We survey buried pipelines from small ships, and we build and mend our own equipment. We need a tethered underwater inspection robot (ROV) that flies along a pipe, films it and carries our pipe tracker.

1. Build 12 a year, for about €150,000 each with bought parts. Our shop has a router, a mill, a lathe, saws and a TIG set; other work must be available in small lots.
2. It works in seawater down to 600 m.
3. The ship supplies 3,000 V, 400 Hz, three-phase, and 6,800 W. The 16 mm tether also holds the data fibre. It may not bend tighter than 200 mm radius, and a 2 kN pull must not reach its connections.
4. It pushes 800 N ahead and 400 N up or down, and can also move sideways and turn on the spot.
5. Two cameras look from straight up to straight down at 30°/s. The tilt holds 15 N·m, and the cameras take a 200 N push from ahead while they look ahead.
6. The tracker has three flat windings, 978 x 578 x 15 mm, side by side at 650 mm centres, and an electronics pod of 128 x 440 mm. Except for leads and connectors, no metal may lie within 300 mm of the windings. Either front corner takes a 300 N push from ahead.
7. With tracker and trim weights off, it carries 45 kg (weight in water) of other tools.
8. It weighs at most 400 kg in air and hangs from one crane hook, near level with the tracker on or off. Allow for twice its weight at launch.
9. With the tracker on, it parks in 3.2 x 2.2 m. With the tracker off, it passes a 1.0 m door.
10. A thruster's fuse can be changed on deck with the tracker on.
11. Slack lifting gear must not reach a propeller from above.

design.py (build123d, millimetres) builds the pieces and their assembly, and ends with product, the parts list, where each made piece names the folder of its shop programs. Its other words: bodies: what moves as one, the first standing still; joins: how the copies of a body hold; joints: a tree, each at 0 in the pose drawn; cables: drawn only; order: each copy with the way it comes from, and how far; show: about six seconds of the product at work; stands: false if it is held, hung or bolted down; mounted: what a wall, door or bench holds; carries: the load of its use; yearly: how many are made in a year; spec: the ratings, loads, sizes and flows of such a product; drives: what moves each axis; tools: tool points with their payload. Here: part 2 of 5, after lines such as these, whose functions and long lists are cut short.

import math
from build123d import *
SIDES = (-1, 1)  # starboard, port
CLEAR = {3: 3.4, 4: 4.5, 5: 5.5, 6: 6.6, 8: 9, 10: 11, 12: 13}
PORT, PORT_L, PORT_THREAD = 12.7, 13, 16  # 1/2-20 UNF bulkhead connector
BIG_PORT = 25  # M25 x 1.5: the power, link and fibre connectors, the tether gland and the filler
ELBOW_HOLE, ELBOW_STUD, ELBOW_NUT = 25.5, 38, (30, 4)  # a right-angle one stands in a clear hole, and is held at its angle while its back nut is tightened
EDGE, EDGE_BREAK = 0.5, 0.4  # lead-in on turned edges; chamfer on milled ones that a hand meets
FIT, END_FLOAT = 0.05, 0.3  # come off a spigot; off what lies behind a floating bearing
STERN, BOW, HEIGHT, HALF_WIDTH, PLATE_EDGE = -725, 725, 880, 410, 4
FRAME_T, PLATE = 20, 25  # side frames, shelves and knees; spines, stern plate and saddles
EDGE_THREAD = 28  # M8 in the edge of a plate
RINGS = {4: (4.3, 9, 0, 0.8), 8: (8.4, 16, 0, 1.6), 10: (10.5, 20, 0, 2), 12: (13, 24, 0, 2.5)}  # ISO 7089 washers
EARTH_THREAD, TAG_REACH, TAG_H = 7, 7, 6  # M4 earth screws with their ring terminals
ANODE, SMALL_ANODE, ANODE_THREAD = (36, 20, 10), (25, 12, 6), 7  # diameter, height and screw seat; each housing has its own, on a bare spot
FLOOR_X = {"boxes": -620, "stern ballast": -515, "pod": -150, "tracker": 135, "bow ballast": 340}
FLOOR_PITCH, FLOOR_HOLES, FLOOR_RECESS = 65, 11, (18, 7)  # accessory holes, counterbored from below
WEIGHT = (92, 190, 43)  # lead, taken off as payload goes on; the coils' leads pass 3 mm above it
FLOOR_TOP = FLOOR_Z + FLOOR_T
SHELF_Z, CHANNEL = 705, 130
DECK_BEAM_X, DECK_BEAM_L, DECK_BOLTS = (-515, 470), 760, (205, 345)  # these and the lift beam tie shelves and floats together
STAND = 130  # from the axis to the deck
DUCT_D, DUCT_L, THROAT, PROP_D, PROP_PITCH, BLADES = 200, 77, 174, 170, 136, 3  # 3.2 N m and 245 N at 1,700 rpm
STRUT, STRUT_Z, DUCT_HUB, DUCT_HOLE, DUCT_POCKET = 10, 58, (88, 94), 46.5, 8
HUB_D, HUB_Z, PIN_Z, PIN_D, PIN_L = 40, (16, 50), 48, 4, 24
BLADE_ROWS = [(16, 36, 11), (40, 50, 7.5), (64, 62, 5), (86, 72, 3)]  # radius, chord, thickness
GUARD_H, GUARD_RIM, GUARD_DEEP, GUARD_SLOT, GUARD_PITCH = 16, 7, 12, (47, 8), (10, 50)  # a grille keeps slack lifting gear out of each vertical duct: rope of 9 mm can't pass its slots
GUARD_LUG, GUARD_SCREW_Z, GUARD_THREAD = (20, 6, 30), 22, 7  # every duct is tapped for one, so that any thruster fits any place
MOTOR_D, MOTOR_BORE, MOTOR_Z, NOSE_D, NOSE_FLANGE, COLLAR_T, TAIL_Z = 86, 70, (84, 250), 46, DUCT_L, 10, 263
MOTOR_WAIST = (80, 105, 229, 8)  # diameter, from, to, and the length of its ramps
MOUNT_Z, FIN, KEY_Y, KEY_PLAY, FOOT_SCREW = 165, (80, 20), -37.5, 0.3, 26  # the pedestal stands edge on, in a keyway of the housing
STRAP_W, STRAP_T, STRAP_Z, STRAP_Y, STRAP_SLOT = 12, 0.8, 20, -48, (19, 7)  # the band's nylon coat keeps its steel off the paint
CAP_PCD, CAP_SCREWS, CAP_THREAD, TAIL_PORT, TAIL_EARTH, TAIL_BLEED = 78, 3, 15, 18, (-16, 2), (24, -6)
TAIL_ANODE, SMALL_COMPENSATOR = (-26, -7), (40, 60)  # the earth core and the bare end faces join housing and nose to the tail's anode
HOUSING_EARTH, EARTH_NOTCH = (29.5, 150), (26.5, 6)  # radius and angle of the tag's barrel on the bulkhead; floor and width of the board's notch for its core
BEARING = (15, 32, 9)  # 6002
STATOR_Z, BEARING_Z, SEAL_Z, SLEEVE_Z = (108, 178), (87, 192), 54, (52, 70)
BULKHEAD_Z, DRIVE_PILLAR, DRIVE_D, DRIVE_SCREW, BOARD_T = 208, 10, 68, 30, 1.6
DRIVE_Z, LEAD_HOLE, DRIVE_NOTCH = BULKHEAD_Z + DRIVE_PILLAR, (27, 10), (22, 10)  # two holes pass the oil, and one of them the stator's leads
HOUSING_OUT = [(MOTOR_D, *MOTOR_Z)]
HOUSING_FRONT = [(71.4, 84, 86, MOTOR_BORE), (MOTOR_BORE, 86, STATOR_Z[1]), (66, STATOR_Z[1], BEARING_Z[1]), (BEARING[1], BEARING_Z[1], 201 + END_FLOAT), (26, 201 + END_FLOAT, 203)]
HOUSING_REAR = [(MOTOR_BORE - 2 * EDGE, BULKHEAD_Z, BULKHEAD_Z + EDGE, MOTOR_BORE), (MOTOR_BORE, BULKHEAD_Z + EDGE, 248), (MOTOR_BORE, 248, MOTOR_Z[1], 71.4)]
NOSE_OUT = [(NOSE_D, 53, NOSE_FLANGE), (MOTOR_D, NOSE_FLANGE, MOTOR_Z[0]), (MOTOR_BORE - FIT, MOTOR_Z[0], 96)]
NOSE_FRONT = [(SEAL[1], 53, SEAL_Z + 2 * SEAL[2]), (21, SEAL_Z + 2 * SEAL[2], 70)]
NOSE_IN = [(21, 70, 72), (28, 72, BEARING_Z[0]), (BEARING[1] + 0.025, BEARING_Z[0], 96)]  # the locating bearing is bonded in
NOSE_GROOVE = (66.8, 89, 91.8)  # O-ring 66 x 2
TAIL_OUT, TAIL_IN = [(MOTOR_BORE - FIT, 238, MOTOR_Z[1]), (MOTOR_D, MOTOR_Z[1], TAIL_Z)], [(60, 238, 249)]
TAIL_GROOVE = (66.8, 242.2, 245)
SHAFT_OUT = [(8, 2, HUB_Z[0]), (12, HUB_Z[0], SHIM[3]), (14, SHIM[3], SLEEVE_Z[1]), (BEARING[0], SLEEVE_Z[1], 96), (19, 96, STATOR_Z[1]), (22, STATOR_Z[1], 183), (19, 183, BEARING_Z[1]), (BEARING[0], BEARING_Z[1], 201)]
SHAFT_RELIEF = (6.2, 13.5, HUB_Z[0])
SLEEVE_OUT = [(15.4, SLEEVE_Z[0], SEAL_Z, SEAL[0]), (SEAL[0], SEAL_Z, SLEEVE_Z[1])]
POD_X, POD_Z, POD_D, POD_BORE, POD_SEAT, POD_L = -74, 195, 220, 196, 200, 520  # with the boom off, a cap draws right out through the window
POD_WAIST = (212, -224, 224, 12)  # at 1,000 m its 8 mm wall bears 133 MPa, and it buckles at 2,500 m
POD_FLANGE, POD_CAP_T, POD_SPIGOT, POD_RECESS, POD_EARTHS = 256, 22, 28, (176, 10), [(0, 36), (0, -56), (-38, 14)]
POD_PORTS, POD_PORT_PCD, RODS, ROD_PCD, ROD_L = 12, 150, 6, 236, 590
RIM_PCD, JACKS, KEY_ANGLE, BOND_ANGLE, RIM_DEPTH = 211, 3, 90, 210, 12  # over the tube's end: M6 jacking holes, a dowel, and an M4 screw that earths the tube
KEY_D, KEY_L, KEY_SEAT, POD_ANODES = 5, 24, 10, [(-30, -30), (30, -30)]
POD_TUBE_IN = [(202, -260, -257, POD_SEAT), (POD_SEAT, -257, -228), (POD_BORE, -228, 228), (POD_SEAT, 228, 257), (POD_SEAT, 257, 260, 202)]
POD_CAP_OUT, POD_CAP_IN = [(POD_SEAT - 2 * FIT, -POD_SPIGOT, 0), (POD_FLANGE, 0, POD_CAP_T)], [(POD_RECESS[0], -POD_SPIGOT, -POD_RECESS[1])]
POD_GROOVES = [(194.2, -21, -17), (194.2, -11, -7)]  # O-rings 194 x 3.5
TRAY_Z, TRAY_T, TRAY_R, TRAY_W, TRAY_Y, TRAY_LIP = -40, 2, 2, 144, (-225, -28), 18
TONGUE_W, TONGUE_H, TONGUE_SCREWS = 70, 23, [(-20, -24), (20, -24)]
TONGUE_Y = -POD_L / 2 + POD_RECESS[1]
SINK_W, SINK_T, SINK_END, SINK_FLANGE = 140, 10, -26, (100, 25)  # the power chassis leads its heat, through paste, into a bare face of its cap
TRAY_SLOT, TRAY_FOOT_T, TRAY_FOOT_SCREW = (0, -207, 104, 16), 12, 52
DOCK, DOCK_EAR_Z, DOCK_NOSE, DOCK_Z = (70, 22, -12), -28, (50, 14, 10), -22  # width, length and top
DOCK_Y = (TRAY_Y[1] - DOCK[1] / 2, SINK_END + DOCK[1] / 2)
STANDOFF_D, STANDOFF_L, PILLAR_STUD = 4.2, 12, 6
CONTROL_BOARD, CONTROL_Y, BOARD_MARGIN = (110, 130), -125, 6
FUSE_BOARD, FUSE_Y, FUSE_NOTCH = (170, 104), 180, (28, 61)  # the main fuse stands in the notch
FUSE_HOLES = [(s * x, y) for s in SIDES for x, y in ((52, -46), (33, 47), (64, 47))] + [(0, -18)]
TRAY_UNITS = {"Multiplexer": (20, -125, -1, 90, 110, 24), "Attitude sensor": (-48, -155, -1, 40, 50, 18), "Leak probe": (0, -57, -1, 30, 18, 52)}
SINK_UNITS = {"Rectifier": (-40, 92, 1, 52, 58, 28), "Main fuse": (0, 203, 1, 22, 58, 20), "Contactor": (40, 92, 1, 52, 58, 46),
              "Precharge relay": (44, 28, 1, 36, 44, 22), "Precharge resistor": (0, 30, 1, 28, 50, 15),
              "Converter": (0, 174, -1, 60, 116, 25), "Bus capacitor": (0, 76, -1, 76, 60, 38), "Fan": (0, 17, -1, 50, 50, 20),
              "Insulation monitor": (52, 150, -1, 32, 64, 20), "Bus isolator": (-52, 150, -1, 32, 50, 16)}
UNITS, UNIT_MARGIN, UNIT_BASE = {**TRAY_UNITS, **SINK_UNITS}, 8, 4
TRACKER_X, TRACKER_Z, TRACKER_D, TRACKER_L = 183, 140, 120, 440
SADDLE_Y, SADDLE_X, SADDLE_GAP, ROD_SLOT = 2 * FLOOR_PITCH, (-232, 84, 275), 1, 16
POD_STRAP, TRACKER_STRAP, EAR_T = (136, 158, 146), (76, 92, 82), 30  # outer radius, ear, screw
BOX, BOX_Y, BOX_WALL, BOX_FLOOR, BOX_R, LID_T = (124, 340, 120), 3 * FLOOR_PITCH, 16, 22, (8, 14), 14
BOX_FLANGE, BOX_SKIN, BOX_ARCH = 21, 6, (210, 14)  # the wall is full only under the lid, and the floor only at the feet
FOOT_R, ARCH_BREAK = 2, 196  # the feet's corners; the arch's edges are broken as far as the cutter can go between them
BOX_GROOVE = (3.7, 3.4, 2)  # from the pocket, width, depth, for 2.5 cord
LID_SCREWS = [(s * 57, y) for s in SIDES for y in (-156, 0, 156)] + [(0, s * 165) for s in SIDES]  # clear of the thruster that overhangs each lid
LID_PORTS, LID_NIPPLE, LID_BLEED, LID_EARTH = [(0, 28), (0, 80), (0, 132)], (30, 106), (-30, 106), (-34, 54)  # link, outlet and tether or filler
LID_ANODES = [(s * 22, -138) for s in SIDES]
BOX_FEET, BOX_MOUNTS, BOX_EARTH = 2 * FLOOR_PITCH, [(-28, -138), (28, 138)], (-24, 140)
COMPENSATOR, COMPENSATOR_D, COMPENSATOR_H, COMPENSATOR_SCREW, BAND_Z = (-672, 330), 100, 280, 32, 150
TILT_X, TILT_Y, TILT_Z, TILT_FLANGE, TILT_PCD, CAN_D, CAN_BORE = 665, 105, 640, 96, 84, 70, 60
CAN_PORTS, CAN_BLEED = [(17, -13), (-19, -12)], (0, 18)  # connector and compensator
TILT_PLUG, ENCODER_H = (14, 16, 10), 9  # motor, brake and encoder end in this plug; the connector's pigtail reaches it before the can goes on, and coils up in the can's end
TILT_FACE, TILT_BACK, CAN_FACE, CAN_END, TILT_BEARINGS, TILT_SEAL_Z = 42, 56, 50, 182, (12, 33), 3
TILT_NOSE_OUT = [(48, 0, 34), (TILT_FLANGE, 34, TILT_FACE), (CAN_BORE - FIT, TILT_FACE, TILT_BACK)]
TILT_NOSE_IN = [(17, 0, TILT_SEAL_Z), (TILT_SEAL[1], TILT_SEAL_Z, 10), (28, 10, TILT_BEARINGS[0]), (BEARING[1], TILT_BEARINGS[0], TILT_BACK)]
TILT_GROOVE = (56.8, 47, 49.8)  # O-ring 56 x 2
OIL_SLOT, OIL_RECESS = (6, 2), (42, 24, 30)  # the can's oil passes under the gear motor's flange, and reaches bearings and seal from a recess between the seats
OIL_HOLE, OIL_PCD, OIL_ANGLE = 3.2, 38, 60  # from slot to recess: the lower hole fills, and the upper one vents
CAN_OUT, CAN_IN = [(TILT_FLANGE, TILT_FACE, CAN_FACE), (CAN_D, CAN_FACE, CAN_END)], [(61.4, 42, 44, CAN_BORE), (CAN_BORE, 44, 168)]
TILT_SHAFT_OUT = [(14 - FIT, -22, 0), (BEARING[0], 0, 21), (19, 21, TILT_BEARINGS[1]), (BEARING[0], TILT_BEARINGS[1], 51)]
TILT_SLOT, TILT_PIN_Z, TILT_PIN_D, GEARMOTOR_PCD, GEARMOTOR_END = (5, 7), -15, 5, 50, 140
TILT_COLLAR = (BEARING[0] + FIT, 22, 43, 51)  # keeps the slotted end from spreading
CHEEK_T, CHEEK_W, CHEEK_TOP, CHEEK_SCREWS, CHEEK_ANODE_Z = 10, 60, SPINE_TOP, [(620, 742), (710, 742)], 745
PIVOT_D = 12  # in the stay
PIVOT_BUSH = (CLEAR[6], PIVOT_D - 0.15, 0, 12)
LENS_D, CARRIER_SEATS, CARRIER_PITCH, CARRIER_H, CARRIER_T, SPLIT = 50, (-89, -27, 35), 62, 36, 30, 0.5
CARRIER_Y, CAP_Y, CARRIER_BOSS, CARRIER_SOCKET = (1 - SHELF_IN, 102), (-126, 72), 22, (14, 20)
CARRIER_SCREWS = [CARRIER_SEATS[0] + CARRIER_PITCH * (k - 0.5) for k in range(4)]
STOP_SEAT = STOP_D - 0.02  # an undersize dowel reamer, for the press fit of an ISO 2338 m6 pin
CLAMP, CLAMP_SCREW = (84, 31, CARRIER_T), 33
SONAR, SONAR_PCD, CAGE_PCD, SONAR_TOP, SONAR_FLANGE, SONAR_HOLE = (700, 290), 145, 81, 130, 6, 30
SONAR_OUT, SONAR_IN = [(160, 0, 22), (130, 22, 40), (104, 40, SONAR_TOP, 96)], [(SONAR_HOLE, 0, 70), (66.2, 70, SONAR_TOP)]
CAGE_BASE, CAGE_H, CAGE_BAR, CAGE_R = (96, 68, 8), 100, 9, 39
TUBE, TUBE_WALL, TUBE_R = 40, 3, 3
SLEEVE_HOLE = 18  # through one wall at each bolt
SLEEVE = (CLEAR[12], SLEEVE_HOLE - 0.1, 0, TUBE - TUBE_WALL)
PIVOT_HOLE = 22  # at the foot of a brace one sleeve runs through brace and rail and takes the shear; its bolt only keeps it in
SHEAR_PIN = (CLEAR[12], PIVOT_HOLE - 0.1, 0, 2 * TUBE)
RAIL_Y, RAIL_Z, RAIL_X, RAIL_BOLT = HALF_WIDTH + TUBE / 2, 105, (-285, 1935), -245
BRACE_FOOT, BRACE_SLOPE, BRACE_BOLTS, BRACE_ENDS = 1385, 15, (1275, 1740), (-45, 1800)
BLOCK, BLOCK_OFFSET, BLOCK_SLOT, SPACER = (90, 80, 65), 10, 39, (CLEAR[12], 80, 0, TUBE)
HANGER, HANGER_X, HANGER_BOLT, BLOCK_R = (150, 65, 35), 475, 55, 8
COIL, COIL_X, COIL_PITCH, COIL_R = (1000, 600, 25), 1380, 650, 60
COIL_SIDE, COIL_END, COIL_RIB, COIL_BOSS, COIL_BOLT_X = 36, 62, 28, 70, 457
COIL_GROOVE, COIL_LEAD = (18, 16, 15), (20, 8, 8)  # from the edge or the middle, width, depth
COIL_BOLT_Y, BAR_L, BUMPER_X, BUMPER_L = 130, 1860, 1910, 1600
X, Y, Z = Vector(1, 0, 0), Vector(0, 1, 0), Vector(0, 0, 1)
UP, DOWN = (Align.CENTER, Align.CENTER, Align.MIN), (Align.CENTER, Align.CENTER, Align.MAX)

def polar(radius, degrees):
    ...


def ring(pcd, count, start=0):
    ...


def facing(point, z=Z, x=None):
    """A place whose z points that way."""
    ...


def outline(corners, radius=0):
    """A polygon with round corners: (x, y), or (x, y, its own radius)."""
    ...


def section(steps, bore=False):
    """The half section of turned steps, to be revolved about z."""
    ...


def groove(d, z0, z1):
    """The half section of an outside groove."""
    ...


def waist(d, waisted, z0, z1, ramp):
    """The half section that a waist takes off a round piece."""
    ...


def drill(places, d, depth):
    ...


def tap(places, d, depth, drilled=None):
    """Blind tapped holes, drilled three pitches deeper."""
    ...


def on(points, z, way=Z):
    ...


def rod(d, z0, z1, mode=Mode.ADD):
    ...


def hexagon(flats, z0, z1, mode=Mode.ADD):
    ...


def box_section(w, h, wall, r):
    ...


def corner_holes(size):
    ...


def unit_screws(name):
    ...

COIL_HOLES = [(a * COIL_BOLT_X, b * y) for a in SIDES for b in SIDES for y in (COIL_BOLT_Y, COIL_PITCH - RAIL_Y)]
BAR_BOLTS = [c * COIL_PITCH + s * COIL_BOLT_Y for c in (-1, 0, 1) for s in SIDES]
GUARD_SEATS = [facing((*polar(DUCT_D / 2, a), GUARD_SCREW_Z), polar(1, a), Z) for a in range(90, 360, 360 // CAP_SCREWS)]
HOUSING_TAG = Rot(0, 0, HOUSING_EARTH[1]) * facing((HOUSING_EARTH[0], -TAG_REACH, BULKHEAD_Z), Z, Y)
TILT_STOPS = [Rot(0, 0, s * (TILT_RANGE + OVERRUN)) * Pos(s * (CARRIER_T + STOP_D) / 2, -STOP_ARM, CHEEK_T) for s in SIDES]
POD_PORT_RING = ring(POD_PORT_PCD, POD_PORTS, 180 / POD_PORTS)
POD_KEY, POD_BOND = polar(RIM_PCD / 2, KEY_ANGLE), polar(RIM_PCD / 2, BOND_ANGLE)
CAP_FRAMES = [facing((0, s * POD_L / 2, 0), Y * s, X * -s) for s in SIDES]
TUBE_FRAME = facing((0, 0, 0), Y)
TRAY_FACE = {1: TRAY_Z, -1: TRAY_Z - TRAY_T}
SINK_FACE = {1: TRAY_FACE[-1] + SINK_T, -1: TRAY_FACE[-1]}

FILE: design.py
# ---------------------------------------------------------------- thruster

def make_motor_housing():
    with BuildPart() as p:
        revolve(section(HOUSING_OUT), Axis.Z)
        for cut in (waist(MOTOR_D, *MOTOR_WAIST), section(HOUSING_FRONT, True), section(HOUSING_REAR, True)):
            revolve(cut, Axis.Z, mode=Mode.SUBTRACT)
        with BuildSketch(Plane(facing((0, KEY_Y, MOUNT_Z), -Y, Z))):
            SlotOverall(FIN[0] + KEY_PLAY, FIN[1] + KEY_PLAY)
        extrude(amount=MOTOR_D / 2, mode=Mode.SUBTRACT)
        tap(on(ring(CAP_PCD, 2 * CAP_SCREWS, 30), MOTOR_Z[0], -Z) + on(ring(CAP_PCD, CAP_SCREWS, 30), MOTOR_Z[1]), 4, CAP_THREAD)
        tap([HOUSING_TAG], 4, EARTH_THREAD)
        tap(on(ring(2 * DRIVE_SCREW, 2), BULKHEAD_Z), 3, 8)
        drill(on(ring(2 * LEAD_HOLE[0], 2, 90), BULKHEAD_Z), LEAD_HOLE[1], BULKHEAD_Z - BEARING_Z[1])
    return p.part


def make_nose_cap():
    with BuildPart() as p:
        revolve(section(NOSE_OUT), Axis.Z)
        for cut in (groove(*NOSE_GROOVE), section(NOSE_FRONT, True), section(NOSE_IN, True)):
            revolve(cut, Axis.Z, mode=Mode.SUBTRACT)
        drill(on(ring(CAP_PCD, 2 * CAP_SCREWS, 30), MOTOR_Z[0]), CLEAR[4], MOTOR_Z[0] - NOSE_FLANGE)  # three screws hold the cap, and three the duct
    return p.part


def make_tail_cap():
    with BuildPart() as p:
        revolve(section(TAIL_OUT), Axis.Z)
        for cut in (groove(*TAIL_GROOVE), section(TAIL_IN, True)):
            revolve(cut, Axis.Z, mode=Mode.SUBTRACT)
        drill(on(ring(CAP_PCD, CAP_SCREWS, 30), TAIL_Z), CLEAR[4], TAIL_Z - MOTOR_Z[1])
        drill(on(ring(2 * TAIL_PORT, 2, 90), TAIL_Z), PORT, TAIL_Z - TAIL_IN[0][2])
        drill(on([TAIL_BLEED], TAIL_Z), 5, TAIL_Z - TAIL_IN[0][2])
        tap(on([TAIL_ANODE], TAIL_Z), 5, ANODE_THREAD)
        tap(on([TAIL_EARTH], TAIL_IN[0][2], -Z), 4, EARTH_THREAD)
    return p.part


def make_propeller_shaft():
    with BuildPart() as p:
        revolve(section(SHAFT_OUT), Axis.Z)
        revolve(groove(*SHAFT_RELIEF), Axis.Z, mode=Mode.SUBTRACT)
        drill([facing((PIN_L / 2, 0, PIN_Z), X)], PIN_D + 0.1, PIN_L)  # the pin slips in, and the hub keeps it
    return p.part


def make_seal_sleeve():
    with BuildPart() as p:
        revolve(section(SLEEVE_OUT), Axis.Z)
        rod(SHAFT_OUT[2][0] + FIT, *SLEEVE_Z, Mode.SUBTRACT)
    return p.part


def nozzle():
    """The half section of a duct, as (radius, z)."""
    r, throat, hub, hole, collar = DUCT_D / 2, THROAT / 2, DUCT_HUB[0] / 2, DUCT_HOLE / 2, DUCT_L - COLLAR_T
    return outline([(r - 6, 0, 2), (r, 0, 2), (r, 45, 60), (r - 8, DUCT_L, 2), (hole, DUCT_L), (hole, collar), (hub, collar), (hub, STRUT_Z), (throat, STRUT_Z), (throat, 18, 30)])


def make_duct():
    """A Kort nozzle on three struts."""
    with BuildPart() as p:
        revolve(Plane.XZ * nozzle(), Axis.Z)
        with BuildSketch(Plane.XY.offset(STRUT_Z)) as windows:
            Circle(THROAT / 2)
            Circle(DUCT_HUB[1] / 2, mode=Mode.SUBTRACT)
            with PolarLocations(THROAT / 2, CAP_SCREWS, 30):
                Rectangle(THROAT, STRUT, mode=Mode.SUBTRACT)
            fillet([v for v in windows.vertices() if abs(v.Y) > 0.01], 6)
        extrude(amount=DUCT_L, mode=Mode.SUBTRACT)
        drill(on(ring(CAP_PCD, CAP_SCREWS, 90), DUCT_L), CLEAR[4], COLLAR_T)
        drill(on(ring(CAP_PCD, CAP_SCREWS, 30), DUCT_L), DUCT_POCKET, COLLAR_T)  # over the heads of the cap's screws
        tap(GUARD_SEATS, 4, GUARD_THREAD)
    return p.part


def make_duct_guard():
    """Lies on the duct's lip; its lugs reach down the outside."""
    (wide, thick, long), deep = GUARD_LUG, GUARD_DEEP
    with BuildPart() as p:
        with BuildSketch(Plane.XY.offset(-GUARD_H)):
            Circle(DUCT_D / 2)
            with PolarLocations(DUCT_D / 2, CAP_SCREWS, 90):
                RectangleRounded(2 * thick, wide, 2)
        extrude(amount=GUARD_H + long)
        rod(DUCT_D + 0.6, 0, long, Mode.SUBTRACT)
        rod(DUCT_D - 2 * GUARD_RIM, deep - GUARD_H, 0, Mode.SUBTRACT)
        with BuildSketch(Plane.XY.offset(-GUARD_H)):
            with GridLocations(*GUARD_PITCH, 19, 4):
                SlotOverall(*GUARD_SLOT, rotation=90)
            Circle(DUCT_D / 2 - GUARD_RIM, mode=Mode.INTERSECT)
        extrude(amount=deep, mode=Mode.SUBTRACT)
        drill([seat * Pos(0, 0, thick) for seat in GUARD_SEATS], CLEAR[4], thick + 1)
    return p.part


def make_right_propeller():
    with BuildPart() as blade:
        for r, chord, thick in BLADE_ROWS:
            with BuildSketch(Plane.YZ.offset(r)):
                with Locations((0, sum(HUB_Z) / 2)):
                    Ellipse(chord / 2, thick / 2, rotation=math.degrees(math.atan(PROP_PITCH / (2 * math.pi * r))))
        loft()
        rod(PROP_D, 0, DUCT_L, Mode.INTERSECT)
    with BuildPart() as p:
        rod(HUB_D, *HUB_Z)
        fillet(p.edges().sort_by(Axis.Z)[0], 2)
        with PolarLocations(0, BLADES):
            add(blade.part)
        rod(12.3, *HUB_Z, Mode.SUBTRACT)
        with Locations((0, 0, PIN_Z - PIN_D / 2)):
            Box(PIN_L + 2, PIN_D + 0.2, PIN_D, align=UP, mode=Mode.SUBTRACT)
    return p.part


def make_left_propeller():
    with BuildPart() as p:
        add(make_right_propeller())
        mirror(about=Plane.XZ, mode=Mode.REPLACE)
    return p.part


def make_pedestal():
    with BuildPart() as p:
        with BuildSketch(Plane(facing((0, KEY_Y, 0), -Y, Z))):
            SlotOverall(*FIN)
        extrude(amount=STAND + KEY_Y)
        with BuildSketch(Plane.YZ):
            with Locations(*[(STRAP_Y - STRAP_SLOT[1] / 2, s * STRAP_Z) for s in SIDES]):
                SlotOverall(*STRAP_SLOT, rotation=90)
        extrude(amount=FIN[1], both=True, mode=Mode.SUBTRACT)
        tap([facing((0, -STAND, s * FOOT_SCREW), -Y) for s in SIDES], 8, 22)
    return p.part


def make_motor_strap():
    """A band clamp round the motor and through its pedestal."""
    r, corner = MOTOR_WAIST[0] / 2, Vector(FIN[1] / 2, STRAP_Y)
    x, y = polar(r, math.degrees(math.atan2(corner.Y, corner.X) + math.acos(r / corner.length)))
    with BuildSketch() as inner:
        Circle(r)
        Polygon((-x, y), (-corner.X, STRAP_Y), (corner.X, STRAP_Y), (x, y), align=None)
    with BuildPart() as p:
        with BuildSketch():
            add(inner.sketch)
            offset(amount=STRAP_T)
            with Locations((0, r + 4)):
                RectangleRounded(18, 12, 3)
            add(inner.sketch, mode=Mode.SUBTRACT)
        extrude(amount=STRAP_W / 2, both=True)
        with BuildSketch(Plane.YZ.shift_origin((0, r + 5, 0))):
            RegularPolygon(3.5, 6, major_radius=False)
        extrude(amount=15)
    return p.part


def make_drive_board():
    with BuildPart() as p:
        with BuildSketch():
            Circle(DRIVE_D / 2)
            for (floor, wide), angle in ((DRIVE_NOTCH, 90), (EARTH_NOTCH, HOUSING_EARTH[1])):
                with PolarLocations(DRIVE_D / 2, 1, angle):
                    SlotOverall(DRIVE_D - 2 * floor, wide, mode=Mode.SUBTRACT)
        extrude(amount=BOARD_T)
        drill(on(ring(2 * DRIVE_SCREW, 2), BOARD_T), 3.2, BOARD_T)
    return p.part


def make_pillar(high):
    """Hexagon pillar with an M3 stud below and a tapped hole above."""
    with BuildPart() as p:
        hexagon(5, 0, high)
        rod(3, -PILLAR_STUD, 0)
        rod(3, max(1, high - 8), high, Mode.SUBTRACT)
    return p.part


def make_stator():
    with BuildPart() as p:
        rod(64, STATOR_Z[0] - 8, STATOR_Z[1] + 8)  # end turns
        fillet(p.edges().filter_by(GeomType.CIRCLE), 4)
        rod(MOTOR_BORE - FIT, *STATOR_Z)
        rod(43, *MOTOR_Z, Mode.SUBTRACT)
    return p.part


def make_ring(bore, d, z0, z1):
    """Magnet rotors, sleeves, bearing rings, washers and bands."""
    with BuildPart() as p:
        rod(d, z0, z1)
        rod(bore, z0, z1, Mode.SUBTRACT)
    return p.part


def make_bush(bore, d, z0, z1):
    """Turned sleeves, spacers and collars."""
    with BuildPart() as p:
        revolve(section([(d, z0, z1)]), Axis.Z)
        rod(bore, z0, z1, Mode.SUBTRACT)
    return p.part


def make_shaft_seal(bore, d, wide):
    with BuildPart() as p:
        rod(d, 0, wide)
        rod(bore, 0, wide, Mode.SUBTRACT)
        with Locations((0, 0, wide)):
            Torus((bore + d) / 4, 1.5, mode=Mode.SUBTRACT)
    return p.part


def make_o_ring(bore, cord):
    with BuildPart() as p:
        Torus((bore + cord) / 2, cord / 2)
    return p.part


def make_small_compensator():
    """A spring behind a rolling diaphragm; the sea comes in by the hole in its end."""
    d, high = SMALL_COMPENSATOR
    with BuildPart() as p:
        rod(d, 6, high)
        fillet(p.edges().sort_by(Axis.Z)[-1], 4)
        hexagon(19, 0, 6)
        rod(PORT, -PORT_L, 0)
        rod(8, high - 5, high, Mode.SUBTRACT)
    return p.part


def make_earth_tag():
    """Ring terminal with an upright barrel."""
    bore, d, _, thick = RINGS[4]
    with BuildPart() as p:
        with BuildSketch():
            with Locations((TAG_REACH / 2, 0)):
                SlotCenterToCenter(TAG_REACH, d - 2)
            Circle(bore / 2, mode=Mode.SUBTRACT)
        extrude(amount=thick)
        with Locations((TAG_REACH, 0)):
            Cylinder(2.5, TAG_H, align=UP)
    return p.part


ELBOW_Z, ELBOW_REACH, BIG_ELBOW_Z, BIG_ELBOW_REACH, PLUG_L, BIG_PLUG_L = 24, 34, 32, 48, 56, 76


def make_elbow():
    """Bulkhead socket with its keyed right-angle plug, which points to -y."""
    with BuildPart() as p:
        rod(20, 9, 34)
        fillet(p.edges().sort_by(Axis.Z)[-1], 4)
        hexagon(19, 0, 9)
        rod(PORT, -PORT_L, 0)
        with Locations(facing((0, 0, ELBOW_Z), -Y)):
            Cone(8, 6, ELBOW_REACH, align=UP)
    return p.part


def make_big_elbow():
    """The same in the large shell, with a long stud for a back nut."""
    with BuildPart() as p:
        rod(40, 10, 50)
        fillet(p.edges().sort_by(Axis.Z)[-1], 6)
        hexagon(32, 0, 10)
        rod(BIG_PORT, -ELBOW_STUD, 0)
        with Locations(facing((0, 0, BIG_ELBOW_Z), -Y)):
            Cone(13, 9, BIG_ELBOW_REACH, align=UP)
    return p.part


def make_back_nut():
    flats, high = ELBOW_NUT
    with BuildPart() as p:
        hexagon(flats, 0, high)
        rod(BIG_PORT, 0, high, Mode.SUBTRACT)
    return p.part


def make_big_connector():
    """The large shell with a straight plug, which mates wherever the socket's thread stops."""
    with BuildPart() as p:
        revolve(section([(28, 10, 22), (36, 22, 52), (26, 52, BIG_PLUG_L, 18)]), Axis.Z)
        hexagon(32, 0, 10)
        rod(BIG_PORT, -PORT_L, 0)
    return p.part


def make_connector(sleeve=23):
    """Bulkhead socket with its keyed plug and locking sleeve."""
    with BuildPart() as p:
        revolve(section([(16, 9, 20), (sleeve, 20, 42), (16, 42, PLUG_L, 11)]), Axis.Z)
        hexagon(19, 0, 9)
        rod(PORT, -PORT_L, 0)
    return p.part


def make_plug(thread=PORT, flats=19, body=0, high=0, way=0):
    """Blanking plugs, glands, hose nipples and the depth sensor."""
    with BuildPart() as p:
        hexagon(flats, 0, 9)
        rod(thread, -PORT_L, 0)
        if body:
            rod(body, 9, high)
            chamfer(p.edges().sort_by(Axis.Z)[-1], 1.5)
        if way:
            rod(way, -PORT_L, high, Mode.SUBTRACT)
    return p.part


# ---------------------------------------------------------------- pods

def make_pod_tube():
    ends = [TUBE_FRAME.inverse() * cap for cap in CAP_FRAMES]
    with BuildPart() as p:
        revolve(section([(POD_D, -POD_L / 2, POD_L / 2)]), Axis.Z)
        for cut in (waist(POD_D, *POD_WAIST), section(POD_TUBE_IN, True)):
            revolve(cut, Axis.Z, mode=Mode.SUBTRACT)
        drill([end * Pos(*POD_KEY) for end in ends], KEY_D, KEY_SEAT)
        tap([end * Pos(*POD_BOND) for end in ends], 4, RIM_DEPTH)
    return p.part


def make_pod_cap():
    with BuildPart() as p:
        revolve(section(POD_CAP_OUT), Axis.Z)
        for cut in (*[groove(*g) for g in POD_GROOVES], section(POD_CAP_IN, True)):
            revolve(cut, Axis.Z, mode=Mode.SUBTRACT)
        drill(on(ring(ROD_PCD, RODS), POD_CAP_T), CLEAR[8], POD_CAP_T)
        drill(on(ring(RIM_PCD, JACKS, 30), POD_CAP_T), 6, POD_CAP_T)
        drill(on([POD_KEY], POD_CAP_T), CLEAR[KEY_D], POD_CAP_T)
        drill(on([POD_BOND], POD_CAP_T), CLEAR[4], POD_CAP_T)
        tap(on(POD_PORT_RING, POD_CAP_T), PORT, PORT_THREAD, POD_CAP_T + POD_RECESS[1])
        drill(on([(0, 0)], POD_CAP_T), ELBOW_HOLE, POD_CAP_T + POD_RECESS[1])
        tap(on(POD_ANODES, POD_CAP_T), 5, ANODE_THREAD)
        tap(on(TONGUE_SCREWS, -POD_RECESS[1], -Z), 5, 12)
        tap(on(POD_EARTHS, -POD_RECESS[1], -Z), 4, EARTH_THREAD)
    return p.part


def unit_holes(units):
    return [(u[0] + x * u[2], u[1] + y) for name, u in units.items() for x, y in unit_screws(name)]


CONTROL_HOLES = corner_holes(CONTROL_BOARD)
FUSE_POSTS = [(x, y + FUSE_Y) for x, y in FUSE_HOLES]
CONTROL_POSTS = [(x, y + CONTROL_Y) for x, y in CONTROL_HOLES]
FOOT_HOLES = [[(s * TRAY_FOOT_SCREW, y) for s in SIDES] for y in DOCK_Y]
TRAY_SCREWS = unit_holes(TRAY_UNITS) + FOOT_HOLES[0]


def make_chassis():
    w, t, r, low = TRAY_W / 2, TRAY_T, TRAY_R, TRAY_Z - TRAY_LIP
    with BuildPart() as p:
        with BuildSketch(Plane.XZ.offset(-TRAY_Y[1])):
            add(outline([(-w, low), (-w + t, low), (-w + t, TRAY_Z - t, r), (w - t, TRAY_Z - t, r), (w - t, low), (w, low), (w, TRAY_Z, r + t), (-w, TRAY_Z, r + t)]))
        extrude(amount=TRAY_Y[1] - TRAY_Y[0])
        with BuildSketch(Plane.YZ):
            add(outline([(TONGUE_Y, TRAY_Z - t, r + t), (TRAY_Y[0], TRAY_Z - t), (TRAY_Y[0], TRAY_Z), (TONGUE_Y + t, TRAY_Z, r), (TONGUE_Y + t, TRAY_Z + TONGUE_H), (TONGUE_Y, TRAY_Z + TONGUE_H)]))
        extrude(amount=TONGUE_W / 2, both=True)
        with BuildSketch(Plane.XY.offset(TRAY_Z)):
            with Locations(TRAY_SLOT[:2]):
                SlotOverall(*TRAY_SLOT[2:])
        extrude(amount=-t, mode=Mode.SUBTRACT)
        drill(on(TRAY_SCREWS, TRAY_Z), CLEAR[4], t)
        drill(on(CONTROL_POSTS, TRAY_Z), STANDOFF_D, t)
        drill([facing((x, TONGUE_Y + t, z), Y) for x, z in TONGUE_SCREWS], CLEAR[5], t)
    return p.part


def make_power_chassis():
    w, flange, end = SINK_W / 2, SINK_FLANGE[0] / 2, -TONGUE_Y
    with BuildPart() as p:
        with BuildSketch(Plane.XY.offset(SINK_FACE[-1])):
            add(outline([(-w, SINK_END), (w, SINK_END), (w, end - 18), (flange, end), (-flange, end), (-w, end - 18)], 4))
        extrude(amount=SINK_FLANGE[1])
        with Locations((0, end - SINK_T, SINK_FACE[1])):
            Box(SINK_W, POD_L, SINK_FLANGE[1], align=(Align.CENTER, Align.MAX, Align.MIN), mode=Mode.SUBTRACT)
        for d, points in ((4, unit_holes(SINK_UNITS)), (3, FUSE_POSTS), (CLEAR[4], FOOT_HOLES[1])):
            drill(on(points, SINK_FACE[1]), d, SINK_T)
        drill([facing((x, end, z), Y) for x, z in TONGUE_SCREWS], CLEAR[5], SINK_T)
    return p.part


def make_dock(plug):
    """Half of a blind-mate connector; its ears go under the screws of a chassis foot."""
    (w, long, top), (nose_w, nose_l, nose_h), base = DOCK, DOCK_NOSE, (TRAY_FACE if plug else SINK_FACE)[1]
    with BuildPart() as p:
        with Locations((0, 0, base)):
            Box(w, long, top - base, align=UP)
            Box(2 * (TRAY_FOOT_SCREW + 7), long, DOCK_EAR_Z - base, align=UP)
        if plug:
            with Locations((0, (long + nose_l) / 2, DOCK_Z)):
                Box(nose_w, nose_l, nose_h)
            chamfer(p.faces().sort_by(Axis.Y)[-1].edges(), 3)
        else:
            with Locations((0, (nose_l - long) / 2, DOCK_Z)):
                Box(nose_w + 0.6, nose_l, nose_h + 0.6, mode=Mode.SUBTRACT)
        drill(on([(s * TRAY_FOOT_SCREW, 0) for s in SIDES], DOCK_EAR_Z), CLEAR[4], DOCK_EAR_Z - base)
    return p.part


def make_chassis_grommet():
    long, wide = TRAY_SLOT[2:]
    with BuildPart() as p:
        for grow, z0, z1 in ((1, -TRAY_T - 1.5, -TRAY_T), (0, -TRAY_T, 0), (4, 0, 1.5)):
            with BuildSketch(Plane.XY.offset(z0)):
                SlotOverall(long + grow, wide + grow)
                SlotOverall(long - 4, wide - 4, mode=Mode.SUBTRACT)
            extrude(amount=z1 - z0)
    return p.part


def make_chassis_foot():
    """Slides in the pod's bore and carries a chassis's free end."""
    top = TRAY_Z - TRAY_T
    with BuildPart() as p:
        with BuildSketch():
            Circle(POD_BORE / 2 - 0.2)
            with Locations((0, top)):
                Rectangle(2 * TRAY_FOOT_SCREW + 18, POD_BORE, align=(Align.CENTER, Align.MAX), mode=Mode.INTERSECT)
            with Locations((0, top - 22)):
                RectangleRounded(80, 28, 8, mode=Mode.SUBTRACT)
        extrude(amount=TRAY_FOOT_T / 2, both=True)
        tap([facing((s * TRAY_FOOT_SCREW, top, 0), Y) for s in SIDES], 4, 13)
    return p.part


def make_fuse_board():
    (w, h), (wide, deep) = (size / 2 for size in FUSE_BOARD), FUSE_NOTCH
    with BuildPart() as p:
        with BuildSketch():
            add(outline([(-w, -h), (w, -h), (w, h), (wide / 2, h), (wide / 2, h - deep), (-wide / 2, h - deep), (-wide / 2, h), (-w, h)], 2))
        extrude(amount=BOARD_T)
        drill(on(FUSE_HOLES, BOARD_T), 3.2, BOARD_T)
    return p.part


def make_control_board():
    with BuildPart() as p:
        Box(*CONTROL_BOARD, BOARD_T, align=UP)
        drill(on(CONTROL_HOLES, BOARD_T), 3.2, BOARD_T)
    return p.part


def make_unit(name):
    """A bought module: on the power chassis it is screwed down through its base, on the other it has two tapped holes."""
    w, long, high = UNITS[name][3:]
    with BuildPart() as p:
        Box(w, long, high, align=UP)
        fillet(p.edges().filter_by(Axis.Z), 3)
        if name == "Fan":
            rod(w - 14, 6, high, Mode.SUBTRACT)
            rod(22, 6, high - 2)
        if name in SINK_UNITS:
            drill(on(unit_screws(name), high), CLEAR[4], high)
            drill(on(unit_screws(name), high), 8, high - UNIT_BASE)
        else:
            tap(on(unit_screws(name), 0, -Z), 4, 8)
    return p.part


def rod_slots(sign):
    """Room for the pod's tie rods in the saddle (-1) or its cap (1)."""
    with BuildSketch() as slots:
        for x, y in ring(ROD_PCD, RODS):
            if sign * y > -1:
                with Locations((x, y)):
                    Circle(ROD_SLOT / 2)
                with Locations((x - math.copysign(10, x), y) if abs(y) < 1 else (x, y - sign * 15)):
                    Rectangle(*((20, ROD_SLOT) if abs(y) < 1 else (ROD_SLOT, 30)))
    return slots.sketch


def make_saddle():
    (x0, x1, x2), pod, tracker = SADDLE_X, POD_Z - SADDLE_GAP, TRACKER_Z - SADDLE_GAP
    with BuildPart() as p:
        with BuildSketch():
            add(outline([(x0, FLOOR_TOP, 20), (x2, FLOOR_TOP, 20), (x2, tracker), (x1, tracker, 7), (x1, pod), (x0, pod)], 3))
            with Locations((POD_X, POD_Z)):
                Circle(POD_WAIST[0] / 2, mode=Mode.SUBTRACT)
                add(rod_slots(-1), mode=Mode.SUBTRACT)
            with Locations((TRACKER_X, TRACKER_Z)):
                Circle(TRACKER_D / 2, mode=Mode.SUBTRACT)
        extrude(amount=PLATE / 2, both=True)
        tap([facing((x + s * reach, top, 0), Y) for x, reach, top in ((POD_X, POD_STRAP[2], pod), (TRACKER_X, TRACKER_STRAP[2], tracker)) for s in SIDES], 8, EDGE_THREAD)
        tap([facing((FLOOR_X[beam], FLOOR_TOP, 0), -Y) for beam in ("pod", "tracker")], 8, 23)
    return p.part


def make_saddle_cap(d, radius, ear, screw, rods=False):
    with BuildPart() as p:
        with BuildSketch() as s:
            Circle(radius)
            split(bisect_by=Plane.XZ.offset(-SADDLE_GAP), keep=Keep.BOTTOM)
            add(outline([(-ear, SADDLE_GAP), (ear, SADDLE_GAP), (ear, EAR_T), (-ear, EAR_T)], 3))
            fillet([v for v in s.vertices() if abs(v.Y - EAR_T) < 0.01 and abs(v.X) < radius], 7)
            Circle(d / 2, mode=Mode.SUBTRACT)
            if rods:
                add(rod_slots(1), mode=Mode.SUBTRACT)
        extrude(amount=PLATE / 2, both=True)
        drill([facing((k * screw, EAR_T, 0), Y) for k in SIDES], CLEAR[8], EAR_T)
    return p.part


def make_pod_clamp():
    return make_saddle_cap(POD_WAIST[0], *POD_STRAP, rods=True)


def make_tracker_clamp():
    return make_saddle_cap(TRACKER_D, *TRACKER_STRAP)


TRACKER_PORTS = ring(64, 4, 45)


def make_tracker_pod():
    half = TRACKER_L / 2
    with BuildPart() as p:
        revolve(section([(TRACKER_D + 8, -half, 20 - half), (TRACKER_D, 20 - half, half - 20), (TRACKER_D + 8, half - 20, half)]), Axis.Z)
        with Locations(*on(TRACKER_PORTS, half)):
            Cylinder(11, 45, align=UP)
    return p.part


# ---------------------------------------------------------------- oil-filled boxes

POCKET = (BOX[0] - 2 * BOX_WALL, BOX[1] - 2 * BOX_WALL)


def pocket_ring(offset):
    return POCKET[0] + 2 * offset, POCKET[1] + 2 * offset, BOX_R[1] + offset


def make_box():
    middle, width, depth = BOX_GROOVE
    with BuildPart() as p:
        with BuildSketch() as soles:
            RectangleRounded(*pocket_ring(BOX_SKIN))
            Rectangle(BOX[0], BOX_ARCH[0], mode=Mode.SUBTRACT)
            fillet(soles.vertices().sort_by_distance((0, 0, 0))[:4], FOOT_R)
        extrude(amount=BOX_ARCH[1])
        with BuildSketch(Plane.XY.offset(BOX_ARCH[1])):
            RectangleRounded(*pocket_ring(BOX_SKIN))
        extrude(amount=BOX[2] - BOX_ARCH[1])
        with BuildSketch(Plane.XY.offset(BOX[2])):
            RectangleRounded(*BOX[:2], BOX_R[0])
        extrude(amount=-BOX_FLANGE)
        feet, _, under_flange, top = p.faces().filter_by(Axis.Z).group_by(Axis.Z)
        chamfer([edge for face in feet + under_flange + top for edge in face.outer_wire().edges()], EDGE_BREAK)
        with BuildSketch(Plane.XZ):
            with Locations(*[(s * (POCKET[0] / 2 + BOX_SKIN), BOX_ARCH[1]) for s in SIDES]):
                RegularPolygon(EDGE_BREAK, 4)
        extrude(amount=ARCH_BREAK / 2, both=True, mode=Mode.SUBTRACT)
        with BuildSketch(Plane.XY.offset(BOX_FLOOR)):
            RectangleRounded(*pocket_ring(0))
        extrude(amount=BOX[2], mode=Mode.SUBTRACT)
        with BuildSketch(Plane.XY.offset(BOX[2])):
            RectangleRounded(*pocket_ring(middle + width / 2))
            RectangleRounded(*pocket_ring(middle - width / 2), mode=Mode.SUBTRACT)
        extrude(amount=-depth, mode=Mode.SUBTRACT)
        tap(on(LID_SCREWS, BOX[2]), 5, 14)
        tap(on([(0, s * BOX_FEET) for s in SIDES], 0, -Z), 8, 13)
        tap(on(BOX_MOUNTS, BOX_FLOOR), 6, 12)
        tap(on([BOX_EARTH], BOX_FLOOR), 4, EARTH_THREAD)
    return p.part


def make_box_lid():
    with BuildPart() as p:
        with BuildSketch():
            RectangleRounded(*BOX[:2], BOX_R[0])
        extrude(amount=LID_T)
        chamfer(p.faces().filter_by(Axis.Z).edges(), EDGE_BREAK)
        drill(on(LID_SCREWS, LID_T), CLEAR[5], LID_T)
        for d, points in ((BIG_PORT, LID_PORTS), (PORT, [LID_NIPPLE]), (5, [LID_BLEED])):
            drill(on(points, LID_T), d, LID_T)
        tap(on(LID_ANODES, LID_T), 5, ANODE_THREAD)
        tap(on([LID_EARTH], 0, -Z), 4, EARTH_THREAD)
    return p.part


def make_lid_seal():
    with BuildPart() as p:
        with BuildSketch() as cord:
            RectangleRounded(*pocket_ring(BOX_GROOVE[0]))
        path = cord.wire()
        p.pending_faces.clear(), p.pending_face_planes.clear()
        with BuildSketch(Plane(origin=path @ 0, z_dir=path % 0)):
            Circle(1.25)
        sweep(path=path)
    return p.part


def base_plate():
    """What a transformer or terminal block stands on: it has an ear for each of its two screws."""
    half = [(38, 146), (14, 146), (14, 128), (-38, 128)]
    return outline([*half, *[(-x, -y) for x, y in half]], 4)


def make_transformer():
    with BuildPart() as p:
        extrude(base_plate(), 6, dir=Z)
        Box(50, 250, 74, align=UP)
        with BuildSketch(Plane.XY.offset(16)):
            with GridLocations(0, 84, 1, 3):
                RectangleRounded(84, 76, 16)
        extrude(amount=48)
        drill(on(BOX_MOUNTS, 6), CLEAR[6], 6)
    return p.part


def make_terminal_block():
    with BuildPart() as p:
        extrude(base_plate(), 6, dir=Z)
        with Locations((0, 78, 6)), GridLocations(0, 24, 1, 4):
            Box(56, 20, 30, align=UP)
        with Locations((0, -25, 6)):
            Box(70, 100, 14, align=UP)  # fibre splice tray
        drill(on(BOX_MOUNTS, 6), CLEAR[6], 6)
    return p.part

def make_compensator():
    d, high = COMPENSATOR_D, COMPENSATOR_H
    with BuildPart() as p:
        revolve(section([(14, -36, 0), (d, 0, high - 30), (d, high - 30, high - 20, d - 16), (20, high - 20, high)]), Axis.Z)
        tap(on([(0, s * COMPENSATOR_SCREW) for s in SIDES], 0, -Z), 8, 18)
    return p.part


def make_ballast():
    with BuildPart() as p:
        Box(*WEIGHT, align=UP)
        chamfer(p.edges().group_by(Axis.Z)[-1], 4)
        tap(on([(0, s * FLOOR_PITCH) for s in SIDES], 0, -Z), 8, 18)
    return p.part


def make_anode(d, high, seat):
    with BuildPart() as p:
        rod(d, 0, high)
        fillet(p.edges().sort_by(Axis.Z)[-1], d / 6)
        rod(CLEAR[5], 0, high, Mode.SUBTRACT)
        rod(10, seat, high, Mode.SUBTRACT)
    return p.part


# ---------------------------------------------------------------- camera tilt, lamps, sonar

def make_tilt_nose():
    with BuildPart() as p:
        revolve(section(TILT_NOSE_OUT), Axis.Z)
        for cut in (groove(*TILT_GROOVE), section(TILT_NOSE_IN, True)):
            revolve(cut, Axis.Z, mode=Mode.SUBTRACT)
        drill(on(ring(TILT_PCD, 4, 45), TILT_FACE), CLEAR[5], 8)
        tap(on(ring(GEARMOTOR_PCD, 4), TILT_BACK), 3, 8)
        rod(*OIL_RECESS, Mode.SUBTRACT)
        with Locations((0, 0, TILT_BACK)):
            Box(CAN_BORE, *OIL_SLOT, rotation=(0, 0, OIL_ANGLE), align=DOWN, mode=Mode.SUBTRACT)
        drill(on(ring(OIL_PCD, 2, OIL_ANGLE), TILT_BACK), OIL_HOLE, TILT_BACK - OIL_RECESS[2])
    return p.part


def make_tilt_can():
    with BuildPart() as p:
        revolve(section(CAN_OUT), Axis.Z)
        revolve(section(CAN_IN, True), Axis.Z, mode=Mode.SUBTRACT)
        drill(on(ring(TILT_PCD, 4, 45), CAN_FACE), CLEAR[5], CAN_FACE - TILT_FACE)
        drill(on(CAN_PORTS, CAN_END), PORT, CAN_END - CAN_IN[-1][2])
        drill(on([CAN_BLEED], CAN_END), 5, CAN_END - CAN_IN[-1][2])
    return p.part


def make_tilt_shaft():
    with BuildPart() as p:
        revolve(section(TILT_SHAFT_OUT), Axis.Z)
        with Locations((0, 0, TILT_SHAFT_OUT[-1][2])):
            Box(20, *TILT_SLOT, align=DOWN, mode=Mode.SUBTRACT)
        drill([facing((10, 0, TILT_PIN_Z), X)], TILT_PIN_D, 20)
    return p.part


def make_tilt_cheek():
    with BuildPart() as p:
        with BuildSketch():
            add(outline([(-CHEEK_W, -54, 36), (CHEEK_W, -54, 36), (CHEEK_W, CHEEK_TOP - TILT_Z), (-CHEEK_W, CHEEK_TOP - TILT_Z)], 8))
            Circle(CAN_D / 2 + 0.1, mode=Mode.SUBTRACT)
        extrude(amount=CHEEK_T)
        drill(on([*ring(TILT_PCD, 4, 45), (0, CHEEK_ANODE_Z - TILT_Z)], CHEEK_T), 5, CHEEK_T)
        drill(on([(x - TILT_X, z - TILT_Z) for x, z in CHEEK_SCREWS], CHEEK_T), 8, CHEEK_T)
    return p.part


def make_tilt_collar():
    return make_bush(*TILT_COLLAR)


def make_tilt_stay():
    """Bears the far end of the camera carrier, and its two stops."""
    top = CHEEK_TOP - TILT_Z
    with BuildPart() as p:
        with BuildSketch():
            add(outline([(-24, -22, 18), (24, -22, 18), (CHEEK_W, SHELF_Z - TILT_Z, 20), (CHEEK_W, top), (-CHEEK_W, top), (-CHEEK_W, SHELF_Z - TILT_Z, 20)], 8))
        extrude(amount=CHEEK_T)
        drill(on([(0, 0)], CHEEK_T), PIVOT_D, CHEEK_T)
        drill(TILT_STOPS, STOP_SEAT, CHEEK_T)
        drill(on([(0, CHEEK_ANODE_Z - TILT_Z)], CHEEK_T), 5, CHEEK_T)
        drill(on([(x - TILT_X, z - TILT_Z) for x, z in CHEEK_SCREWS], CHEEK_T), 8, CHEEK_T)
    return p.part


def make_pivot_bush():
    return make_bush(*PIVOT_BUSH)


def make_gearmotor():
    with BuildPart() as p:
        revolve(section([(BEARING[1] - FIT, TILT_FACE + END_FLOAT, TILT_BACK), (58, TILT_BACK, TILT_BACK + 4), (42, TILT_BACK + 4, 105), (40, 105, GEARMOTOR_END)]), Axis.Z)
        rod(27, TILT_FACE, TILT_BACK, Mode.SUBTRACT)
        rod(12.1, TILT_BACK, TILT_BACK + 10, Mode.SUBTRACT)
        rod(20.1, TILT_BACK + 10, TILT_BACK + 15, Mode.SUBTRACT)
        rod(20, GEARMOTOR_END - 4, GEARMOTOR_END, Mode.SUBTRACT)
        drill(on(ring(GEARMOTOR_PCD, 4), TILT_BACK + 4), CLEAR[3], 4)
    return p.part


def make_gearmotor_shaft():
    with BuildPart() as p:
        rod(12, 52, TILT_BACK + 10)
        rod(20, TILT_BACK + 10, TILT_BACK + 15)
        with Locations((0, 0, 52)):
            Box(10.8, TILT_SLOT[0] - FIT, TILT_SLOT[1], align=DOWN)
    return p.part


def make_encoder():
    with BuildPart() as p:
        rod(30, GEARMOTOR_END, GEARMOTOR_END + ENCODER_H)
        chamfer(p.edges().sort_by(Axis.Z)[-1], 1)
        rod(20, GEARMOTOR_END - 4, GEARMOTOR_END)
    return p.part


def make_tilt_plug():
    """Plug and socket as they are latched together."""
    with BuildPart() as p:
        Box(*TILT_PLUG, align=UP)
        chamfer(p.edges().group_by(Axis.Z)[-1], 1)
    return p.part


def make_camera_carrier():
    (y0, y3), y1, y2 = CARRIER_Y, CAP_Y[0] - 5, CAP_Y[1] + 5
    with BuildPart() as p:
        with BuildSketch():
            add(outline([(y0, -CARRIER_H), (y3, -CARRIER_H), (y3, CARRIER_BOSS), (y2, CARRIER_BOSS, 3), (y2, -SPLIT, 5), (y1, -SPLIT, 5), (y1, CARRIER_BOSS, 3), (y0, CARRIER_BOSS)], 6))
            with Locations(*[(y, 0) for y in CARRIER_SEATS]):
                Circle(LENS_D / 2, mode=Mode.SUBTRACT)
        extrude(amount=CARRIER_T / 2, both=True)
        tap([facing((y, -SPLIT, 0), Y) for y in CARRIER_SCREWS], 5, 16)
        tap([facing((y0, 0, 0), -X)], 6, 15)
        drill([facing((y3, 0, 0), X)], *CARRIER_SOCKET)
        drill(on([(TILT_Y + TILT_PIN_Z, 0)], CARRIER_T / 2), TILT_PIN_D, CARRIER_T)
    return p.part


def make_carrier_cap():
    y0, y1 = CAP_Y
    with BuildPart() as p:
        with BuildSketch():
            add(outline([(y0, SPLIT), (y1, SPLIT), (y1, CARRIER_H, 1.5), (y0, CARRIER_H, 1.5)]))
            with Locations(*[(y, 0) for y in CARRIER_SEATS]):
                Circle(LENS_D / 2, mode=Mode.SUBTRACT)
        extrude(amount=CARRIER_T / 2, both=True)
        drill([facing((y, CARRIER_H, 0), Y) for y in CARRIER_SCREWS], CLEAR[5], CARRIER_H)
    return p.part


def make_lamp_clamp():
    w, high, t = CLAMP
    with BuildPart() as p:
        with BuildSketch():
            add(outline([(-w / 2, SPLIT), (w / 2, SPLIT), (w / 2, high, 3), (-w / 2, high, 3)]))
            Circle(LENS_D / 2, mode=Mode.SUBTRACT)
        extrude(amount=t / 2, both=True)
        drill([facing((s * CLAMP_SCREW, high, 0), Y) for s in SIDES], CLEAR[6], high)
    return p.part


CAMERA, LAMP = (-85, 72), (-65, 62)  # plug and face


def make_instrument(plug, face):
    """A camera or a lamp: plug, body with a waist for its clamp, and a head with a recess for the glass."""
    with BuildPart() as p:
        revolve(section([(18, plug, plug + 22), (54, plug + 22, face - 34), (58, face - 34, face)]), Axis.Z)
        revolve(groove(LENS_D, -CARRIER_T / 2 - 0.1, CARRIER_T / 2 + 0.1), Axis.Z, mode=Mode.SUBTRACT)
        rod(44, face - 6, face, Mode.SUBTRACT)
    return p.part


def make_glass(face):
    with BuildPart() as p:
        rod(44, face - 6, face - 1)
    return p.part


def make_beacon():
    with BuildPart() as p:
        revolve(section([(54, -130, 60), (60, 60, 80), (44, 80, 120), (44, 120, 135, 26)]), Axis.Z)
        revolve(groove(LENS_D, -CARRIER_T / 2 - 0.1, CARRIER_T / 2 + 0.1), Axis.Z, mode=Mode.SUBTRACT)
    return p.part


def make_sonar_pedestal():
    with BuildPart() as p:
        revolve(section(SONAR_OUT), Axis.Z)
        revolve(section(SONAR_IN, True), Axis.Z, mode=Mode.SUBTRACT)
        drill(on(ring(SONAR_PCD, 3), SONAR_OUT[0][2]), CLEAR[6], SONAR_OUT[0][2])
        tap(on(ring(CAGE_PCD, 4, 45), SONAR_TOP), 4, 14)
    return p.part


def make_sonar():
    with BuildPart() as p:
        rod(66, 72, 225)
        fillet(p.edges().sort_by(Axis.Z)[-1], 12)
        rod(CAGE_BASE[0] - 2, SONAR_TOP, SONAR_TOP + SONAR_FLANGE)
        rod(18, 30, 72)
        drill(on(ring(CAGE_PCD, 4, 45), SONAR_TOP + SONAR_FLANGE), CLEAR[4], SONAR_FLANGE)
    return p.part


def make_sonar_cage():
    d, bore, t = CAGE_BASE
    inner, outer = CAGE_R - CAGE_BAR / 2, CAGE_R + CAGE_BAR / 2
    with BuildPart() as p:
        rod(d, 0, t)
        rod(bore, 0, t, Mode.SUBTRACT)
        for plane in (Plane.XZ, Plane.YZ):
            with BuildSketch(plane):
                add(outline([(-outer, t), (-inner, t), (-inner, CAGE_H - 6, 10), (inner, CAGE_H - 6, 10), (inner, t), (outer, t), (outer, CAGE_H + 2, 18), (-outer, CAGE_H + 2, 18)]))
            extrude(amount=CAGE_BAR / 2, both=True)
        drill(on(ring(CAGE_PCD, 4, 45), t), CLEAR[4], t)
    return p.part


# ---------------------------------------------------------------- tracker boom

BAR_X = (COIL_X - COIL_BOLT_X, COIL_X + COIL_BOLT_X)
# Each tube's ends, and its bolts across and upright
TUBES = {"Boom rail": (RAIL_X, (RAIL_BOLT,), (HANGER_X - HANGER_BOLT, HANGER_X + HANGER_BOLT, *BAR_X, BUMPER_X)), "Brace": (BRACE_ENDS, BRACE_BOLTS, ()),
         "Cross bar": ((-BAR_L / 2, BAR_L / 2), (), (-RAIL_Y, RAIL_Y, *BAR_BOLTS)), "Bumper": ((-BUMPER_L / 2, BUMPER_L / 2), (), (-RAIL_Y, RAIL_Y)),
         "Deck beam": ((-DECK_BEAM_L / 2, DECK_BEAM_L / 2), (), [s * y for y in DECK_BOLTS for s in SIDES])}
PINNED = {"Boom rail": BRACE_FOOT, "Brace": 0}


def sleeve_mouths(tube):
    return [facing(X * x + way * TUBE / 2, way) for holes, way in zip(TUBES[tube][1:], (Y, -Z)) for x in holes]


def make_tube(tube):
    """Square tube along x. At each bolt a sleeve goes in through one wall and stands on the other."""
    start, end = TUBES[tube][0]
    with BuildPart() as p:
        extrude(Plane.YZ.offset(start) * box_section(TUBE, TUBE, TUBE_WALL, TUBE_R), end - start, dir=X)
        drill(sleeve_mouths(tube), CLEAR[12], TUBE)
        drill(sleeve_mouths(tube), SLEEVE_HOLE, TUBE_WALL)
        if tube in PINNED:
            drill([facing((PINNED[tube], TUBE / 2, 0), Y)], PIVOT_HOLE, TUBE)
    return p.part


def make_boom_rail():
    return make_tube("Boom rail")


def make_brace():
    return make_tube("Brace")


def make_cross_bar():
    return make_tube("Cross bar")


def make_bumper():
    return make_tube("Bumper")


def make_deck_beam():
    return make_tube("Deck beam")


def make_shear_pin():
    return make_bush(*SHEAR_PIN)


def make_crush_sleeve():
    return make_bush(*SLEEVE)


def make_tube_clamp():
    """Straddles a tube, whose outer face lies on z = 0."""
    long, wide, thick = BLOCK
    with BuildPart() as p:
        with BuildSketch(Plane.XY.offset(-BLOCK_SLOT)):
            with Locations((0, BLOCK_OFFSET)):
                RectangleRounded(long, wide, BLOCK_R)
        extrude(amount=thick - 1)
        Box(long, TUBE + 0.4, BLOCK_SLOT, align=DOWN, mode=Mode.SUBTRACT)
        drill(on([(0, 0)], thick - TUBE), CLEAR[12], thick)
    return p.part


def make_rail_hanger():
    long, wide, high = HANGER
    with BuildPart() as p:
        with BuildSketch():
            add(outline([(-long / 2, 0, 3), (long / 2, 0, 3), (long / 2, wide), (-long / 2, wide)], 2 * BLOCK_R))
        extrude(amount=high)
        drill(on([(s * HANGER_BOLT, TUBE / 2) for s in SIDES], high), CLEAR[12], high)
        drill([facing((0, wide, high / 2), Y)], CLEAR[12], wide)
    return p.part


def make_brace_spacer():
    return make_bush(*SPACER)


def coil_track(width):
    """The way of a winding: round the rim, and along the cross rib to the connector."""
    inset = COIL_GROOVE[0]
    with BuildSketch() as track:
        for offset, mode in ((inset - width / 2, Mode.ADD), (inset + width / 2, Mode.SUBTRACT)):
            RectangleRounded(COIL[0] - 2 * offset, COIL[1] - 2 * offset, COIL_R - offset, mode=mode)
        with Locations((0, (COIL[1] / 2 - inset + COIL_LEAD[0]) / 2)):
            SlotCenterToCenter(COIL[1] / 2 - inset - COIL_LEAD[0], width, rotation=90)
    return track.sketch


def make_coil_former():
    x0, y0, x1, y1 = COIL_RIB / 2, COIL_RIB / 2, COIL[0] / 2 - COIL_END, COIL[1] / 2 - COIL_SIDE
    with BuildPart() as p:
        with BuildSketch():
            RectangleRounded(*COIL[:2], COIL_R)
            for a in SIDES:
                for b in SIDES:
                    add(outline([(a * x0, b * y0, COIL_BOSS / 2), (a * x1, b * y0), (a * x1, b * y1, 20), (a * x0, b * y1)], 15), mode=Mode.SUBTRACT)
        extrude(amount=COIL[2])
        fillet(p.faces().sort_by(Axis.Z)[-1].edges(), PLATE_EDGE)
        extrude(coil_track(COIL_GROOVE[1]), COIL_GROOVE[2], dir=Z, mode=Mode.SUBTRACT)
        with Locations((0, COIL_LEAD[0] / 2)):
            Box(COIL_LEAD[1], COIL_LEAD[0], COIL_LEAD[2], align=UP, mode=Mode.SUBTRACT)
        drill(on(COIL_HOLES, COIL[2]), 12, COIL[2])
        tap(on([(0, 0)], COIL[2]), PORT, PORT_THREAD, COIL[2])
    return p.part
